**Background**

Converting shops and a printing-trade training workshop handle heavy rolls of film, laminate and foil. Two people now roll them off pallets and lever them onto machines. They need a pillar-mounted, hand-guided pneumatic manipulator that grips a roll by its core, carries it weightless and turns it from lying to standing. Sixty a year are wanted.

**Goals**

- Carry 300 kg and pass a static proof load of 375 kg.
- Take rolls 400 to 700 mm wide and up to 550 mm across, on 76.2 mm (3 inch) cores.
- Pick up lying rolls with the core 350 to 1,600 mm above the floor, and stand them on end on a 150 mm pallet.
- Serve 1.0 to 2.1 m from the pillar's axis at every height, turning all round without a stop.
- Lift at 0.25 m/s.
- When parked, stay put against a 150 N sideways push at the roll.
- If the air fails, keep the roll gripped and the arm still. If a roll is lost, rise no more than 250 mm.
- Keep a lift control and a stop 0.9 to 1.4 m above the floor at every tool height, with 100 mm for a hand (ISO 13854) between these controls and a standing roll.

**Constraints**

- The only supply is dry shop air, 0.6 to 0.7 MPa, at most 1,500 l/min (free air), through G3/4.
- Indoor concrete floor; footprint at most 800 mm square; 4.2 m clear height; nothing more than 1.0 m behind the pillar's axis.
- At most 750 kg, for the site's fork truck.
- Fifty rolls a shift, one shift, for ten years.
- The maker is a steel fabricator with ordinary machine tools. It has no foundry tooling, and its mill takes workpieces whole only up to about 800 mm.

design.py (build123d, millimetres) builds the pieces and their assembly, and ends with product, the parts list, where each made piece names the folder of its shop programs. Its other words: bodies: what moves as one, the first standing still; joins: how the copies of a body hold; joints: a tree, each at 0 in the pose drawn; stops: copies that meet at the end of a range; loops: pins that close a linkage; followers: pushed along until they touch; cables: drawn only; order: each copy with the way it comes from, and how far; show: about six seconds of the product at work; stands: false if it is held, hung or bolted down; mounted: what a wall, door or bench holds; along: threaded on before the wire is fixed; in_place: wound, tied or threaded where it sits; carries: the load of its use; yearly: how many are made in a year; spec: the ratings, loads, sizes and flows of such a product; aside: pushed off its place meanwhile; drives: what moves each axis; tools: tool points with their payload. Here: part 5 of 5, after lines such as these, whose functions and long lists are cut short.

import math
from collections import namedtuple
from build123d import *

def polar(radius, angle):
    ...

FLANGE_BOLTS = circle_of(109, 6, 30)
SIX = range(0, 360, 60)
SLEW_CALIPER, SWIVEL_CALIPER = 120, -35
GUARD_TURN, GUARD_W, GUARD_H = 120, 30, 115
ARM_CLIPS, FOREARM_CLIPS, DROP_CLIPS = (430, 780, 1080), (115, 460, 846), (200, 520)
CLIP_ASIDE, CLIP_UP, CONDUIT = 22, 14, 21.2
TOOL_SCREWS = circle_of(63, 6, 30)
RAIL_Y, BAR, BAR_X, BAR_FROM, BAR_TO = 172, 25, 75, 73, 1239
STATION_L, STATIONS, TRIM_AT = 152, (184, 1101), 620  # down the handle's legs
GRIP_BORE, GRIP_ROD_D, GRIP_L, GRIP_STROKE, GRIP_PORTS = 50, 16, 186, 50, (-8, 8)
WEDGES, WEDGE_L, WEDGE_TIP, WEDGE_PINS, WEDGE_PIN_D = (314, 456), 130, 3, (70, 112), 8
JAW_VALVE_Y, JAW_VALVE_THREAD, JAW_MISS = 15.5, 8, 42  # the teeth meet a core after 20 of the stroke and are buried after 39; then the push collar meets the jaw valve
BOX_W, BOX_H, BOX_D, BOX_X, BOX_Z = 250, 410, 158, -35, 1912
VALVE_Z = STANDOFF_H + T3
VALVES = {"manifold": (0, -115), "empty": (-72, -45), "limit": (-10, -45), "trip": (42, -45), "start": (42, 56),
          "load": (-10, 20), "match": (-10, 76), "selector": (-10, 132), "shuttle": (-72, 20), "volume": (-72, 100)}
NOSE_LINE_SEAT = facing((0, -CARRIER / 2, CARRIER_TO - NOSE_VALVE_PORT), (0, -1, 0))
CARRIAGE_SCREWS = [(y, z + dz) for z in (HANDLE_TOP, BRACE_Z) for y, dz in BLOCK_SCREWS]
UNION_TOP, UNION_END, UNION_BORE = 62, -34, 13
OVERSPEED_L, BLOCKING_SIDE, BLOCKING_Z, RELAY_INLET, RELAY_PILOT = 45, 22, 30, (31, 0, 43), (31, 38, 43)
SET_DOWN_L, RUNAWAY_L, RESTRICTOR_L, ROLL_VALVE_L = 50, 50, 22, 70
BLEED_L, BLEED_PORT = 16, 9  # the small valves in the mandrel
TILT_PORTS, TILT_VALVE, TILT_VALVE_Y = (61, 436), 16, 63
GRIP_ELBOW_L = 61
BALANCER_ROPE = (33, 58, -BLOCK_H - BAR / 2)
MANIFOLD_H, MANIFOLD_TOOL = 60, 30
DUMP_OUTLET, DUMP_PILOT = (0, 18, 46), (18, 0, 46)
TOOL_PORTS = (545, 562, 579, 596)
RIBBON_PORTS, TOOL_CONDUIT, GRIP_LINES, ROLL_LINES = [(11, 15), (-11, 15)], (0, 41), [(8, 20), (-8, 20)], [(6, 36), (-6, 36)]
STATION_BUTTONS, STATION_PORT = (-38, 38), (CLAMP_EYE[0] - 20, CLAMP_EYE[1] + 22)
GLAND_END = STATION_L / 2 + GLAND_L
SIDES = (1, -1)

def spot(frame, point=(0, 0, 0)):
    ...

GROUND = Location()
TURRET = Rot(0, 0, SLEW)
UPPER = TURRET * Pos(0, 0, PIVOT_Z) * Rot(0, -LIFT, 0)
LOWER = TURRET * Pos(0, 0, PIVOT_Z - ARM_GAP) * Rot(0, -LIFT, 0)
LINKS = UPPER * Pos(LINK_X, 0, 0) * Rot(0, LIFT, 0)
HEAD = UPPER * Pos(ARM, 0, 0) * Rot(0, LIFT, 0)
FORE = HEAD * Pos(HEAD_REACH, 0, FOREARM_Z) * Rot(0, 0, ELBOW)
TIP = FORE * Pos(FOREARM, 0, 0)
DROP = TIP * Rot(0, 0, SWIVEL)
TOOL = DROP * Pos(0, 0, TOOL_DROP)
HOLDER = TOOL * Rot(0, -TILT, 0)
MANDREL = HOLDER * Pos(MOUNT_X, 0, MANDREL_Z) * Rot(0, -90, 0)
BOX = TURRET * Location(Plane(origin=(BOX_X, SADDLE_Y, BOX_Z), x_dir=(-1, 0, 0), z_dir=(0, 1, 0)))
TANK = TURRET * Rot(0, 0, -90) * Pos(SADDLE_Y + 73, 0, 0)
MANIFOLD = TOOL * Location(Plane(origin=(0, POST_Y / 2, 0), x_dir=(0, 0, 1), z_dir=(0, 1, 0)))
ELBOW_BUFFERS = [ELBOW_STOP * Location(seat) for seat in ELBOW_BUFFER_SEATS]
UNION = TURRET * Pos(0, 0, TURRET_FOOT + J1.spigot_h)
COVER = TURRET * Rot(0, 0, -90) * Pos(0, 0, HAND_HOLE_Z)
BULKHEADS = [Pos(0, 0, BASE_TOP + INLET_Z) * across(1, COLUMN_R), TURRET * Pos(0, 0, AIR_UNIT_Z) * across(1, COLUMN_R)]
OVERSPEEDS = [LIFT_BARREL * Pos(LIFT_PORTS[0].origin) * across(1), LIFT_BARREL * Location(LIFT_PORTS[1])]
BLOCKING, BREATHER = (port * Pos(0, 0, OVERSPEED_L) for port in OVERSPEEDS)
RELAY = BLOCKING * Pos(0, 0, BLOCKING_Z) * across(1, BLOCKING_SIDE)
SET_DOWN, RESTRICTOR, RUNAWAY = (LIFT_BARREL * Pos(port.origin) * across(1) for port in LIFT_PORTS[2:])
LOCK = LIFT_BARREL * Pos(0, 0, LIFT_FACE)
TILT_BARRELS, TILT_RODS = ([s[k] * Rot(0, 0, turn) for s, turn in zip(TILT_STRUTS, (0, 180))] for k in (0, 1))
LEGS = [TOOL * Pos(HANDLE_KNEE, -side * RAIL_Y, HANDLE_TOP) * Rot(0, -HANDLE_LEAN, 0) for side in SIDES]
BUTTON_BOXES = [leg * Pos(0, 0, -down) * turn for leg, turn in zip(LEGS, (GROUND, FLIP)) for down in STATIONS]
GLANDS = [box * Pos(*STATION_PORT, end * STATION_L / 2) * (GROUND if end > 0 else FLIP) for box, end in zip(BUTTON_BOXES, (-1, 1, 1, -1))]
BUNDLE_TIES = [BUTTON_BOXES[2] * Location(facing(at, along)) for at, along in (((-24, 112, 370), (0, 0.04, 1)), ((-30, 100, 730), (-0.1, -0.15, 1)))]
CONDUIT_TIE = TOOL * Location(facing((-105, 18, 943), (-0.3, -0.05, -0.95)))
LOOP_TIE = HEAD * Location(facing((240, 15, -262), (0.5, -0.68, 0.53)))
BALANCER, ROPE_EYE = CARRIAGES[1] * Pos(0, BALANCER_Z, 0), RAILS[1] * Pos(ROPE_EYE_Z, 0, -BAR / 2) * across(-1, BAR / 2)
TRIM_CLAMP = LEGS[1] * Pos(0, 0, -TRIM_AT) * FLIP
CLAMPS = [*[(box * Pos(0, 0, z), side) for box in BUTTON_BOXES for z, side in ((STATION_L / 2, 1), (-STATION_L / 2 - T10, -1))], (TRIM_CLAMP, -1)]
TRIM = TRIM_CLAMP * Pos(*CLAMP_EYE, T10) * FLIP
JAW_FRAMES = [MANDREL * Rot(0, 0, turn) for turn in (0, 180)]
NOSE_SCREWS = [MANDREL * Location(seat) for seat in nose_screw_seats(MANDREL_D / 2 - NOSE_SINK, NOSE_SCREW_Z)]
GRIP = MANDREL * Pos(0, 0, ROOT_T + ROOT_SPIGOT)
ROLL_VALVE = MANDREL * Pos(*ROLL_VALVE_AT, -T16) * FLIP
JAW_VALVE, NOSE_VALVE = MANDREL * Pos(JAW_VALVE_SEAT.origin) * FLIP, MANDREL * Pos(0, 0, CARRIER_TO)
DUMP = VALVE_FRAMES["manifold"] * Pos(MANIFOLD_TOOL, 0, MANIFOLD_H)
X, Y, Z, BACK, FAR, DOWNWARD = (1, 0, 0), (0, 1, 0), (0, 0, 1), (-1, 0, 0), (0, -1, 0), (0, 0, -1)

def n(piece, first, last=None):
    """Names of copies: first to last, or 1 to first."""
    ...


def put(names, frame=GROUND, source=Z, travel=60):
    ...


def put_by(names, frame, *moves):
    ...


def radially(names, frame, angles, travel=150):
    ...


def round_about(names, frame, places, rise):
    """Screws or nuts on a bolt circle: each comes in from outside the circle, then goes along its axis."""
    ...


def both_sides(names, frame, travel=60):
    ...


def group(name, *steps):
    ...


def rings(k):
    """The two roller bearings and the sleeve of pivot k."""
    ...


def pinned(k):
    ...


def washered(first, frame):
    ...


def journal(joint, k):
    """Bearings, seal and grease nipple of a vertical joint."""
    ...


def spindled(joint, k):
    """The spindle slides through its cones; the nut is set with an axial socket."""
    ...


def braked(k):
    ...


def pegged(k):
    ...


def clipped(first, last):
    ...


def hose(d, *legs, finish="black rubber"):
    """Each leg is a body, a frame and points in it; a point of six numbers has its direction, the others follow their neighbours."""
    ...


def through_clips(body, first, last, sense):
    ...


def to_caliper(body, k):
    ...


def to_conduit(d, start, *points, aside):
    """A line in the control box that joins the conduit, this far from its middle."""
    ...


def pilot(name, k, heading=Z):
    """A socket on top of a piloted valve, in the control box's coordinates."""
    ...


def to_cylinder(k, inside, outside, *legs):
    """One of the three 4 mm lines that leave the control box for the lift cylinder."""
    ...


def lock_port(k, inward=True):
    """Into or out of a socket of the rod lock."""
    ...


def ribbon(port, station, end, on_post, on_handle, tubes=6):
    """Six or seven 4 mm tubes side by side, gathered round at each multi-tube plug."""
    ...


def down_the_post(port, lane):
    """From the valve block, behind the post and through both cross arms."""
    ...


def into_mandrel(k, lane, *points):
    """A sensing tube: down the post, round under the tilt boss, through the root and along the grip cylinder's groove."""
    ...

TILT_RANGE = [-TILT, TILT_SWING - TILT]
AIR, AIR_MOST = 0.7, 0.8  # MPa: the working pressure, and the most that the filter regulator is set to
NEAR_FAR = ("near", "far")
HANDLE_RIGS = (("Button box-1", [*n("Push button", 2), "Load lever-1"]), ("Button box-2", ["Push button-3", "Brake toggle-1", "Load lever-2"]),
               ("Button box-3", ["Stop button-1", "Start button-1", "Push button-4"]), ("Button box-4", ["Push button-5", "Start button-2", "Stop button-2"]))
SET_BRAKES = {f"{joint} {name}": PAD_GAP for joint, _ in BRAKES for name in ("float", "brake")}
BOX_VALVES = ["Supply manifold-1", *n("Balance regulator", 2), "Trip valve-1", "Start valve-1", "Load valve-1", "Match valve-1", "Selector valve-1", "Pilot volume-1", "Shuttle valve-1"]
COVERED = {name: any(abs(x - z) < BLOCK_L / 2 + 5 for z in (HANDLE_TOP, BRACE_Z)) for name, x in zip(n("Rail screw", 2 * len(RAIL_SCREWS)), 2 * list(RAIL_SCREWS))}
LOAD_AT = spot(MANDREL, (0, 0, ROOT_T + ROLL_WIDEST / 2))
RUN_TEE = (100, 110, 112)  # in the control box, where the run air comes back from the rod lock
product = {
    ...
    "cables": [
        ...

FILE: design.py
        hose(4, lock_port(2, False), ("lift barrel", BLOCKING, (0, -62, 5), (0, -40, BLOCKING_Z, *Y), (0, -26, BLOCKING_Z, *Y))),
        to_cylinder(1, [pilot("start", 1), (72, 66, 96), (*RUN_TEE, *Y)], [(-160, 228, 2225), (-260, 180, 2266)], lock_port(4)),
        hose(4, ("turret", BOX, (*RUN_TEE, *FAR), (102, 20, 122), (92, -90, 122)), ("turret", DUMP, (DUMP_PILOT[0] + 4, *DUMP_PILOT[1:], *BACK)), finish="blue plastic"),
        hose(4, ("turret", BOX, (*RUN_TEE, *FAR), (90, 70, 138), (40, 52, 142), (-8, 62, 112), pilot("match", 0, DOWNWARD)), finish="blue plastic"),
        to_cylinder(2, [pilot("match", 1), (9, 94, 94), (52, 108, 84), (96, 150, 102)], [(-160, 232, 2200), (-215, 215, 2222)],
                    ("lift barrel", RESTRICTOR, (0, 0, RESTRICTOR_L + 12, *DOWNWARD), (0, 0, RESTRICTOR_L - 6, *DOWNWARD))),
        # Release
        hose(4, ("turret", TURRET, (-122, 205, 2331, *BACK), (-320, 170, 2325)), lock_port(0)),
        hose(4, lock_port(1, False), ("lift barrel", SET_DOWN, (30, -58, SET_DOWN_L + 5), (8, -28, SET_DOWN_L + 30), (0, -4, SET_DOWN_L + 8, *DOWNWARD), (0, -4, SET_DOWN_L - 6, *DOWNWARD))),
        hose(4, ("turret", TURRET, (-122, 205, 2323, -1, 0.3, 0), (-300, 262, 2271)), ("lift barrel", SET_DOWN, (0, 4, SET_DOWN_L + 30, *DOWNWARD), (0, 4, SET_DOWN_L - 6, *DOWNWARD))),
        # Tool supply, load levers, and the selector's set and reset
        to_conduit(8, (MANIFOLD_TOOL, VALVES["manifold"][1] + DUMP_OUTLET[1] + 4, VALVE_Z + MANIFOLD_H + DUMP_OUTLET[2], *Y), (45, 120, 108, *Y), aside=(0, 0)),
        to_conduit(4, pilot("load", 0), (-24, 44, 104), (0, 110, 122), aside=polar(6, 70)),
        to_conduit(4, pilot("load", 1), (5, 44, 100), (22, 120, 112), aside=polar(6, 110)),
        to_conduit(4, pilot("selector", 0), (-4, 138, 106), (28, 156, 109), aside=polar(6, 150)),
        to_conduit(4, pilot("selector", 1), (14, 138, 96), aside=polar(6, 190)),
        hose(8, ("turret", BOX, (51, BOX_H / 2 - 22, 106, *FAR), (85, 60, 110, *FAR), (85, -120, 92), (75, -BOX_H / 2, 60, *FAR)), ("turret", TURRET, (-112, 182, 1600), (-112, 176, 1530)), *to_caliper("slew caliper", 0)),
        hose(CONDUIT, ("turret", BOX, (45, BOX_H / 2 - 24, 106, *Y), (45, BOX_H / 2 + 20, 106, *Y)), ("turret", TURRET, (-122, 205, 2327), (-80, 180, 2483)), ("upper arm", UPPER, (40, 150, 0), (205, 100, 62), (320, 22, 72)),
             *through_clips("upper arm", 1, 3, 1),
             ("upper arm", UPPER, (1160, -30, 68, 1, -0.7, 0), (1245, -68, 66, *X)), ("head", HEAD, (-28, -30, 62, 0.65, 0.7, 0.35)),  # a bow on the far side gives the slack for the top of the lift
             *through_clips("head", 4, 4, -1), ("head", HEAD, (22, -8, 228), (90, -62, 246)),
             ("forearm", FORE, (-15, 75, 128), (35, 10, 124)), *through_clips("forearm", 5, 7, -1),
             ("forearm", FORE, (905, 30, 122), (890, 105, 75), (825, 122, -20), (814, 112, -125), (857, 90, -189), (915, 55, -192)), ("post", DROP, (-95, 25, -165), (-56, 2, -190)), *through_clips("post", 8, 9, 1),
             ("post", TOOL, (-75, 10, 1090)), ("post", CONDUIT_TIE, (0, 0, 0, *Z)),
             ("post", TOOL, (-150, 0, 851), (-187, -10, 765), (-165, 45, 728), (-125, 70, 815), (-100, 115, 868), (-100, 160, 800), (-135, 150, 690), (-185, 120, 730), (-150, 115, 815), (-75, 110, 790)),
             ("post", MANIFOLD, (670, -6, 46), (613, *TOOL_CONDUIT, *BACK))),
        hose(8, ("forearm", FORE, (870, -17, 136, 1, 0, 0.5), (952, -5, 194), (1045, 0, 262), (1140, 15, 238), (1195, -35, 170)), *to_caliper("swivel caliper", 2)),
        # The elbow brake's line loops under the head in a conduit of its own
        hose(16, ("upper arm", UPPER, (ARM_CLIPS[-1] + 30, 8, 66, 1, 0.3, 0), (1205, 62, 60)), ("head", HEAD, (-108, 130, -10), (-32, 175, -168), (107, 170, -278), (184, 100, -299)),
             ("head", LOOP_TIE, (0, 0, 0, *Z)), ("head", HEAD, (288, -42, -188), (335, -42, -110), (358, -22, -50, 0.15, 0.3, 0.95))),
        hose(8, ("head", HEAD, (358, -22, -50, 0.15, 0.3, 0.95)), *to_caliper("elbow caliper", 1)),
        *[hose(8, ("post", MANIFOLD, (port, 26, 12, *Y)), ("post", TOOL, (72, 20 - 22 * k, port + 4 * end)), (f"{side} barrel", barrel, (12 * (1 - 2 * k), 64, z + 75 * end), (0, 64, z + 14 * end, 0, 0, -end)))
          for k, (side, barrel) in enumerate(zip(NEAR_FAR, TILT_BARRELS)) for z, end, port in zip(TILT_PORTS, (1, -1), (TOOL_PORTS[3 - k], TOOL_PORTS[k]))],
        # The grip's hoses go round under the tilt boss, so tilting slackens them; the roll valve's have a loop
        *[hose(6, *down_the_post(port, lane), ("post", TOOL, (53, y, 45)), ("holder", HOLDER, (24, y, -49), (-25, y, -47)), ("holder", GRIP, (-34, y, -GRIP_ELBOW_L, *X), (-12, y, -GRIP_ELBOW_L, *X)))
          for port, lane, y in zip(GRIP_LINES, (-11, -4), GRIP_PORTS)],
        *[hose(4, *down_the_post(port, lane), ("post", TOOL, (62, 20 + lane, 112), (92, 46 + lane, 78), (72, 60 - y, 45)), ("holder", ROLL_VALVE, (0, y, ROLL_VALVE_L + 18, *DOWNWARD), (0, y, ROLL_VALVE_L - 6, *DOWNWARD)))
          for port, lane, y in zip(ROLL_LINES, (3, 9), (4, -4))],
        into_mandrel(0, 16, (-23, JAW_VALVE_Y, min(WEDGES) - BLEED_PORT - 13, *Z), *[(x, JAW_VALVE_Y, min(WEDGES) - BLEED_PORT, *X) for x in (-10, -6)]),
        into_mandrel(1, -17, (0, -27, min(WEDGES), *Z), (0, -28, NOSE_LINE_SEAT.origin.Z - 11, *Z), *[(0, y, NOSE_LINE_SEAT.origin.Z, *Y) for y in (-17, -2)]),
        *ribbon(RIBBON_PORTS[0], 0, 1, [(16, 58, 715), (72, 38, 765), (100, 8, 850), (162, -25, 925), (240, -50, 984)], [(313, -70, 1004), (371, -90, 950), (360, -96, 870), (290, -96, 790)]),
        *ribbon(RIBBON_PORTS[1], 2, -1, [(-6, 58, 700), (25, 56, 738), (72, 30, 735), (100, 2, 690), (112, 0, 560), (140, 0, 515), (168, 0, 560), (172, 0, 790), (200, 4, 832)], [(278, 80, 790)], 7),
        hose(3, ("handle", BALANCER, (*Vector(BALANCER_ROPE) - Vector(0, 6, 0), *Y)), ("post", ROPE_EYE, (-16, 0, 20.5, *X)), finish="steel"),
        hose(14, ("handle", BUTTON_BOXES[0], (*STATION_PORT, -STATION_L / 2 - 4, *DOWNWARD), (*STATION_PORT, -GLAND_END, *DOWNWARD), (-22, 50, -300), (-24, 50, -650)),
             ("handle", BUTTON_BOXES[1], (*STATION_PORT, GLAND_END, *DOWNWARD), (*STATION_PORT, STATION_L / 2 + 4, *DOWNWARD))),
        hose(14, ("handle", BUTTON_BOXES[2], (*STATION_PORT, STATION_L / 2 + 4, *Z), (*STATION_PORT, GLAND_END, *Z)), *[("handle", tie, (0, 0, 0, *Z)) for tie in BUNDLE_TIES],
             ("handle", BUTTON_BOXES[3], (*STATION_PORT, -GLAND_END, *Z), (*STATION_PORT, -STATION_L / 2 - 4, *Z))),
        hose(8, ("handle", BUTTON_BOXES[1], (*STATION_PORT, -STATION_L / 2 - 4, *DOWNWARD), (-20, RAIL_Y, -STATION_L / 2 - 60, *Y)), ("handle", BUTTON_BOXES[3], (*STATION_PORT, STATION_L / 2 + 4, *DOWNWARD))),
        *[hose(4, ("handle", TRIM, (-24, y, -24, *BACK), (-56, y, -18), (-72, y, 6), (-54, y - 8, 30), (-18, y - 36, 42), (4, y / 2 - 58, 75, *Z)), finish="white plastic") for y in (-5, 5)],
    ],
    "order": [
        put("Floor plate-1"),
        put(n("Anchor", 8)),
        group("pillar", put("Base plate-1"), put("Pillar tube-1"), radially(n("Base gusset", 4), GROUND, range(45, 360, 90), 300), put("Pillar flange-1"), radially(n("Pillar rib", 6), GROUND, SIX),
              put("Air bulkhead-1", BULKHEADS[0])),
        put("@pillar"),
        put(n("Levelling screw", 4)),
        put(n("Base screw", 8)),
        group("stub", put("Slew housing-1"), put("Stub flange-1", GROUND, DOWNWARD), put("Stub collar-1"), radially(n("Stub rib", 6), GROUND, SIX), journal("Slew", 0), put("Slew disc-1"), put(n("Disc screw", 6)),
              spindled("Slew", 0)),
        put("@stub", travel=100),

        *round_about(n("Flange bolt", 6), GROUND, FLANGE_BOLTS, -65),
        *round_about(n("Flange nut", 6), GROUND, FLANGE_BOLTS, 25),
        put(["Rotary union body-1", "Rotary union stem-1"]),
        put(n("Union screw", 2), travel=80),
        group("turret", put("Turret flange-1"), put("Turret tube-1"), put("Turret flange-2"), radially(n("Turret rib", 5), TURRET, [a for a in SIX if a != 180]), put("Cylinder bracket-1", TURRET, BACK, 100),
              radially(["Slew brake bracket-1", "Hose guard-1"], TURRET, [SLEW_CALIPER, GUARD_TURN]), put(n("Saddle", 2), TURRET, Y, 80), put(n("Saddle", 3, 4), TURRET, FAR, 80), put("Foot bush-1", TURRET, Y, 50),
              put("Air bulkhead-2", BULKHEADS[1])),
        put("@turret", travel=100),
        *round_about(n("Turret screw", 6), TURRET, FLANGE_BOLTS, 55),
        put("Hand hole cover-1", COVER, X, 30),
        put(n("Cover screw", 2), COVER, X, 30),
        *braked(1),
        group("fork", put("Turret flange-3"), put(n("Fork cheek", 2)), put("Fork bridge-1"), both_sides(n("Fork gusset", 2), TURRET), put("Centring plug-1")),
        put("@fork"),
        put(n("Flange bolt", 7, 12), travel=70),
        *round_about(n("Flange nut", 7, 12), TURRET, FLANGE_BOLTS, -25),
        group("upper arm", put("Upper arm-1"), put("Arm end-1", UPPER, BACK), put("Arm end-3", UPPER, X), put("Pivot boss-1", UPPER, BACK, 100), put("Pivot boss-3", UPPER, X, 100), put("Link sleeve-1", UPPER, Y, 150), both_sides(n("Tail plate", 2), UPPER),
              rings(1), rings(3), both_sides(n("Link bush", 2), UPPER), clipped(1, 3)),
        put("@upper arm", UPPER, X, 950),
        *pinned(1),
        group("lower arm", put("Lower arm-1"), put("Arm end-2", LOWER, BACK), put("Arm end-4", LOWER, X), put("Pivot boss-2", LOWER, BACK, 100), put("Pivot boss-4", LOWER, X, 100), put("Link sleeve-2", LOWER, Y, 150), rings(2), rings(4), both_sides(n("Link bush", 3, 4), LOWER)),
        put("@lower arm", LOWER, X, 200),
        *pinned(2),
        put(n("Link pin", 2), LINKS, Y, 170),
        *both_sides(n("Link", 2), LINKS),
        *washered(1, LINKS),
        *washered(3, LINKS),
        group("head", put("Elbow housing-1"), put("Head deck-1"), put("Head deck-2", GROUND, DOWNWARD), put("Head front-1", HEAD, X), both_sides(n("Head cheek", 2), HEAD), put("Head shelf-1", HEAD, X), put("Elbow stop-1"),
              put("Conduit mast-1", HEAD, BACK), [put(name, frame, Z, 20) for name, frame in zip(n("Elbow buffer", 2), ELBOW_BUFFERS)], clipped(4, 4),
              journal("Elbow", 1), spindled("Elbow", 1), put("Elbow cap-1", GROUND, DOWNWARD), put(n("Elbow cap screw", 4), GROUND, DOWNWARD)),
        put("@head", HEAD, X, 200),
        *pinned(3),
        *pinned(4),
        group("lift cylinder", put(["Lift cylinder frame-1", "Lift cylinder barrel-1", "Lift cylinder rod-1"]), put("Rod lock-1", LOCK, Z, 360), put(n("Lock screw", 4), LOCK), put("Lift cylinder eye-1", LOCK)),
        put("@lift cylinder", TURRET, BACK, 700),
        put("Foot pin-1", TURRET, Y, 150),
        *washered(5, TURRET),
        put(n("Eye spacer", 2), travel=90),
        put("Rod pin-1", TURRET, Y, 150),
        *washered(7, TURRET),
        *[put(name, frame) for name, frame in (*zip(n("Overspeed valve", 2), OVERSPEEDS), ("Breather-1", BREATHER), ("Set-down valve-1", SET_DOWN), ("Blocking valve-1", BLOCKING), ("Relay valve-1", RELAY),
                                               ("Restrictor-1", RESTRICTOR), ("Runaway valve-1", RUNAWAY))],
        put("Tail tie-2", UPPER, Z, 150),
        put("Tail tie-1", UPPER, DOWNWARD, 70),
        *both_sides([n("Tie screw", 2), n("Tie screw", 3, 4)], TURRET),
        put("Counterweight-1", TURRET, BACK, 300),
        *both_sides(n("Trim weight", 2), TURRET),
        put(n("Weight bolt", 2), TURRET, FAR, 220),
        put(n("Weight nut", 2), TURRET, Y),
        group("elbow disc", put("Elbow disc-1"), pegged(1)),
        put("@elbow disc"),
        group("forearm", put("Forearm flange-1"), put("Forearm-1"), put("Forearm cap-1"), radially(n("Forearm rib", 3), FORE, (90, 180, 270)), put("Forearm end-1", FORE, X), put("Swivel housing-1", FORE, X, 120),
              put("Tip gusset-1", travel=120), put("Stop block-1", GROUND, DOWNWARD), both_sides(n("Swivel buffer", 2), TIP, 20),
              journal("Swivel", 2), spindled("Swivel", 2), put("Swivel cap-1"), put(n("Swivel cap screw", 4)), clipped(5, 7)),
        put("@forearm", travel=100),
        put(n("Hub screw", 6), travel=160),
        *braked(2),
        group("swivel disc", put("Swivel disc-1"), pegged(2)),
        put("@swivel disc", GROUND, DOWNWARD),
        group("drop tube", put("Drop tube-1"), put("Tool flange-1"), put("Tool flange-2", GROUND, DOWNWARD), radially(n("Drop rib", 6), DROP, (0, 120, 240) * 2), clipped(8, 9)),
        put("@drop tube", GROUND, DOWNWARD),
        *round_about(n("Swivel screw", 6), DROP, TOOL_SCREWS, -40),
        *braked(3),
        group("adapter", put("Adapter hub-1"), put("Adapter flange-2", GROUND, DOWNWARD), radially(n("Adapter rib", 6), DROP, SIX), put("Adapter flange-1")),
        put("@adapter", GROUND, DOWNWARD),
        *round_about(n("Adapter screw", 6), DROP, TOOL_SCREWS, 30),
        group("post", put("Post-1"), put("Tool flange-3"), put("Pivot boss-5", GROUND, DOWNWARD, 100), radially(["Beam web-1", "Post rib-1"], TOOL, (0, 180)), put(["Cross beam-1", *n("Cross arm", 2)], TOOL, X, 100),
              put(n("Cylinder lug", 2), TOOL, X, 100), both_sides(n("Rail bar", 2)[::-1], TOOL), rings(5), both_sides(n("Lug bush", 2)[::-1], TOOL, 30)),
        put("@post", GROUND, DOWNWARD),
        *[put_by(name, TOOL, (0, 0, -30), (0, math.copysign(max(0, 56 - abs(y)), y), 0), (-250, 0, 0)) for (_, y), name in sorted(zip(TOOL_SCREWS, n("Adapter screw", 7, 12)), reverse=True)],
        put("Tool valve block-1", MANIFOLD),
        put(n("Valve block screw", 2), MANIFOLD),
        group("grip", put(["Grip barrel-1", "Grip rod-1"]), put("Push collar-1", MANDREL), put("Collar nut-1", MANDREL)),
        group("nose", put("Mandrel nose-1"), put(["Nose valve-1", "Nose valve plunger-1"], MANDREL, DOWNWARD)),
        group("carrier", put("Jaw carrier-1"), put(n("Wedge", 2), MANDREL, X), put(n("Wedge pin", 4), MANDREL, Y), put(["Jaw valve-1", "Jaw valve plunger-1"], JAW_VALVE),
              put("@nose", MANDREL), put(n("Carrier screw", 2), MANDREL, Z, 80), put("Nose button-1", MANDREL)),
        group("mandrel", put("Mandrel root-1"), put("Mandrel tube-1", MANDREL), put("@grip", MANDREL, Z, 650), put(n("Grip screw", 3), MANDREL, DOWNWARD, 70), put(n("Grip elbow", 2), MANDREL, DOWNWARD, 70),
              put("@carrier", MANDREL, Z, 360), [put(name, frame, Z, 20) for name, frame in zip(n("Nose screw", 4), NOSE_SCREWS)],
              [put(f"Jaw-{k}", frame, X) for k, frame in enumerate(JAW_FRAMES, 1)], put(n("Jaw pin", 4), MANDREL, Y, 70)),
        group("holder", put("Mount plate-1"), put(n("Lever", 2), HOLDER, X), both_sides(n("Lever bush", 2)[::-1], TOOL, 30), put("@mandrel", MANDREL), put(n("Root screw", 4), HOLDER, X),
              put("Roll valve-1", ROLL_VALVE, Z, 100)),
        put("@holder", TOOL, BACK, 320),
        *pinned(5),
        put(["Rail-1", *n("Rail block", 2), "Rail clamp-1", "Clamp lever-1"], TOOL, X),
        put(["Rail-2", *n("Rail block", 3, 4)], TOOL, X),
        put([name for name in COVERED if not COVERED[name]], TOOL, X),
        put([name for name in COVERED if COVERED[name]], TOOL, X) | {"aside": {block: [0, 0, 120] for block in n("Rail block", 4)}},  # the blocks are run aside for these
        put(n("Slide stop", 4), TOOL, X),
        put(n("Stop screw", 4), TOOL, X),
        put([*n("Stop pad", 4), "Rest pad-1"], TOOL, X),
        put("Rope eye-1", ROPE_EYE),
        group("handle", put("Handle-1"), put(n("Handle brace", 2), TOOL, BACK), put(n("Carriage plate", 2), TOOL, BACK)),
        put("@handle", TOOL, X, 300),
        *[put_by([name for name, (y, _) in zip(n("Carriage screw", 16), 2 * CARRIAGE_SCREWS) if y * side > 0], TOOL, (25, 0, 0), (0, 20 * side, 0), (420, 0, 0)) for side in SIDES],
        put("Handle balancer-1", TOOL, Y, 100),
        put(n("Balancer screw", 2), TOOL, X, 30),
        *[step for k, side in enumerate((FAR, Y), 1) for step in (
            put([f"Tilt barrel-{k}", f"Tilt clevis-{k}", f"Tilt rod-{k}", f"Rod clevis-{k}"], TOOL, X, 450), put(f"Bolt spacer-{k}", TOOL, side, 170), put([f"Lug bolt-{k}", f"Lever bolt-{k}"], TOOL, side, 220),
            put_by([f"Clevis nut-{k}", f"Clevis nut-{k + 2}"], TOOL, (0, -25 * side[1], 0), (450, 0, 0)))],
        *[step for k, (box, buttons) in enumerate(HANDLE_RIGS, 1) for step in (
            group(f"station {k}", put([box, *buttons]), *[[put(f"Clamp foot-{i}", CLAMPS[i - 1][0], (0, 0, CLAMPS[i - 1][1]), 30), put(f"Station screw-{i}", CLAMPS[i - 1][0], (0, 0, CLAMPS[i - 1][1]), 30)]
                                                          for i in (2 * k - 1, 2 * k)]),
            put_by(f"@station {k}", BUTTON_BOXES[k - 1], (-16, 0, 0), (0, 50, 0), (150, 0, 0)))],
        group("regulator", put("Grip regulator-1"), put("Clamp foot-9", TRIM, Z, 30), put("Station screw-9", TRIM, Z, 30)),
        put("@regulator", TRIM_CLAMP, BACK, 30),
        put(n("Clamp cap", 9), LEGS[0], X),
        put(n("Clamp screw", 18), LEGS[0], X),
        *[put(name, frame, Z, 20) for name, frame in zip(n("Hose gland", 4), GLANDS)],
        put(["Reservoir-1", "Reservoir gauge-1"], TANK, X, 100),
        put(n("Reservoir screw", 4), TANK, X, 30),
        group("box", put("Control box-1"), put(n("Standoff", 4), BOX, DOWNWARD, 30), put(n("Clinch nut", 2), BOX, BACK, 30), put(n("Clinch nut", 3, 4), BOX, X, 30),
              put(n("Grommet", 2), BOX, FAR, 30), put(["Grommet-3", "Supply grommet-1", "Conduit grommet-1", "Lock grommet-1"], BOX, Y, 30)),
        put("@box", BOX, Z, 200),
        put(n("Box screw", 4), BOX, Z, 180),
        put_by(["Filter regulator-1", "Supply gauge-1"], TURRET, (0, 0, -20), (0, 200, 0)),
        put_by("Stem nut-1", BOX, (0, 20, 0), (0, 0, 130)),
        group("valves", put("Valve plate-1"), put(BOX_VALVES, BOX), put("Dump valve-1", BOX), put(n("Valve screw", 2 * len(VALVES)), BOX, DOWNWARD, 30)),
        put("@valves", BOX, Z, 180),
        put(n("Plate screw", 4), BOX, Z, 180),
        put("Box lid-1", BOX),
        put(n("Lid screw", 2), BOX, X, 30),
        put(n("Lid screw", 3, 4), BOX, BACK, 30),
        {"put": [*n("Bundle tie", 2), "Conduit tie-1", "Loop tie-1"], "in_place": "tied"},
    ],
    "show": [
        {"move": {"handle slide": 200, "rest slide": 200, "tilt": TILT_RANGE[0], "lift": -18, "elbow": -45, "swivel": -60}, "seconds": 1.1},
        {"move": {"grip": GRIP_STROKE}, "seconds": 0.4},
        {"move": {"lift": 20, "slew": 70, "elbow": -100, "swivel": 60, "handle slide": -200, "rest slide": -200}, "seconds": 1.5},
        {"move": {"tilt": TILT_RANGE[1]}, "seconds": 1},
        {"move": {"lift": -8, "handle slide": 0, "rest slide": 0}, "seconds": 0.7},
        {"move": {"grip": 0} | SET_BRAKES, "seconds": 0.4},
        {"move": {"lift": 0, "slew": 0, "elbow": 0, "swivel": 0, "tilt": 0} | dict.fromkeys(SET_BRAKES, 0), "seconds": 1.4},
    ],
    "stands": False,
    "mounted": ["Floor plate-1", *n("Anchor", 8)],
    "spec": {"grams": 585000, "loads": [{"on": "Mandrel tube-1", "newtons": 2943, "way": DOWNWARD, "at": LOAD_AT}],
             "flows": [{"of": "air", "bar": 10 * AIR, "in": spot(UNION, (0, 0, UNION_END + 4)), "out": spot(UNION, (0, 0, UNION_TOP - 4)), "bore": UNION_BORE}]},
}
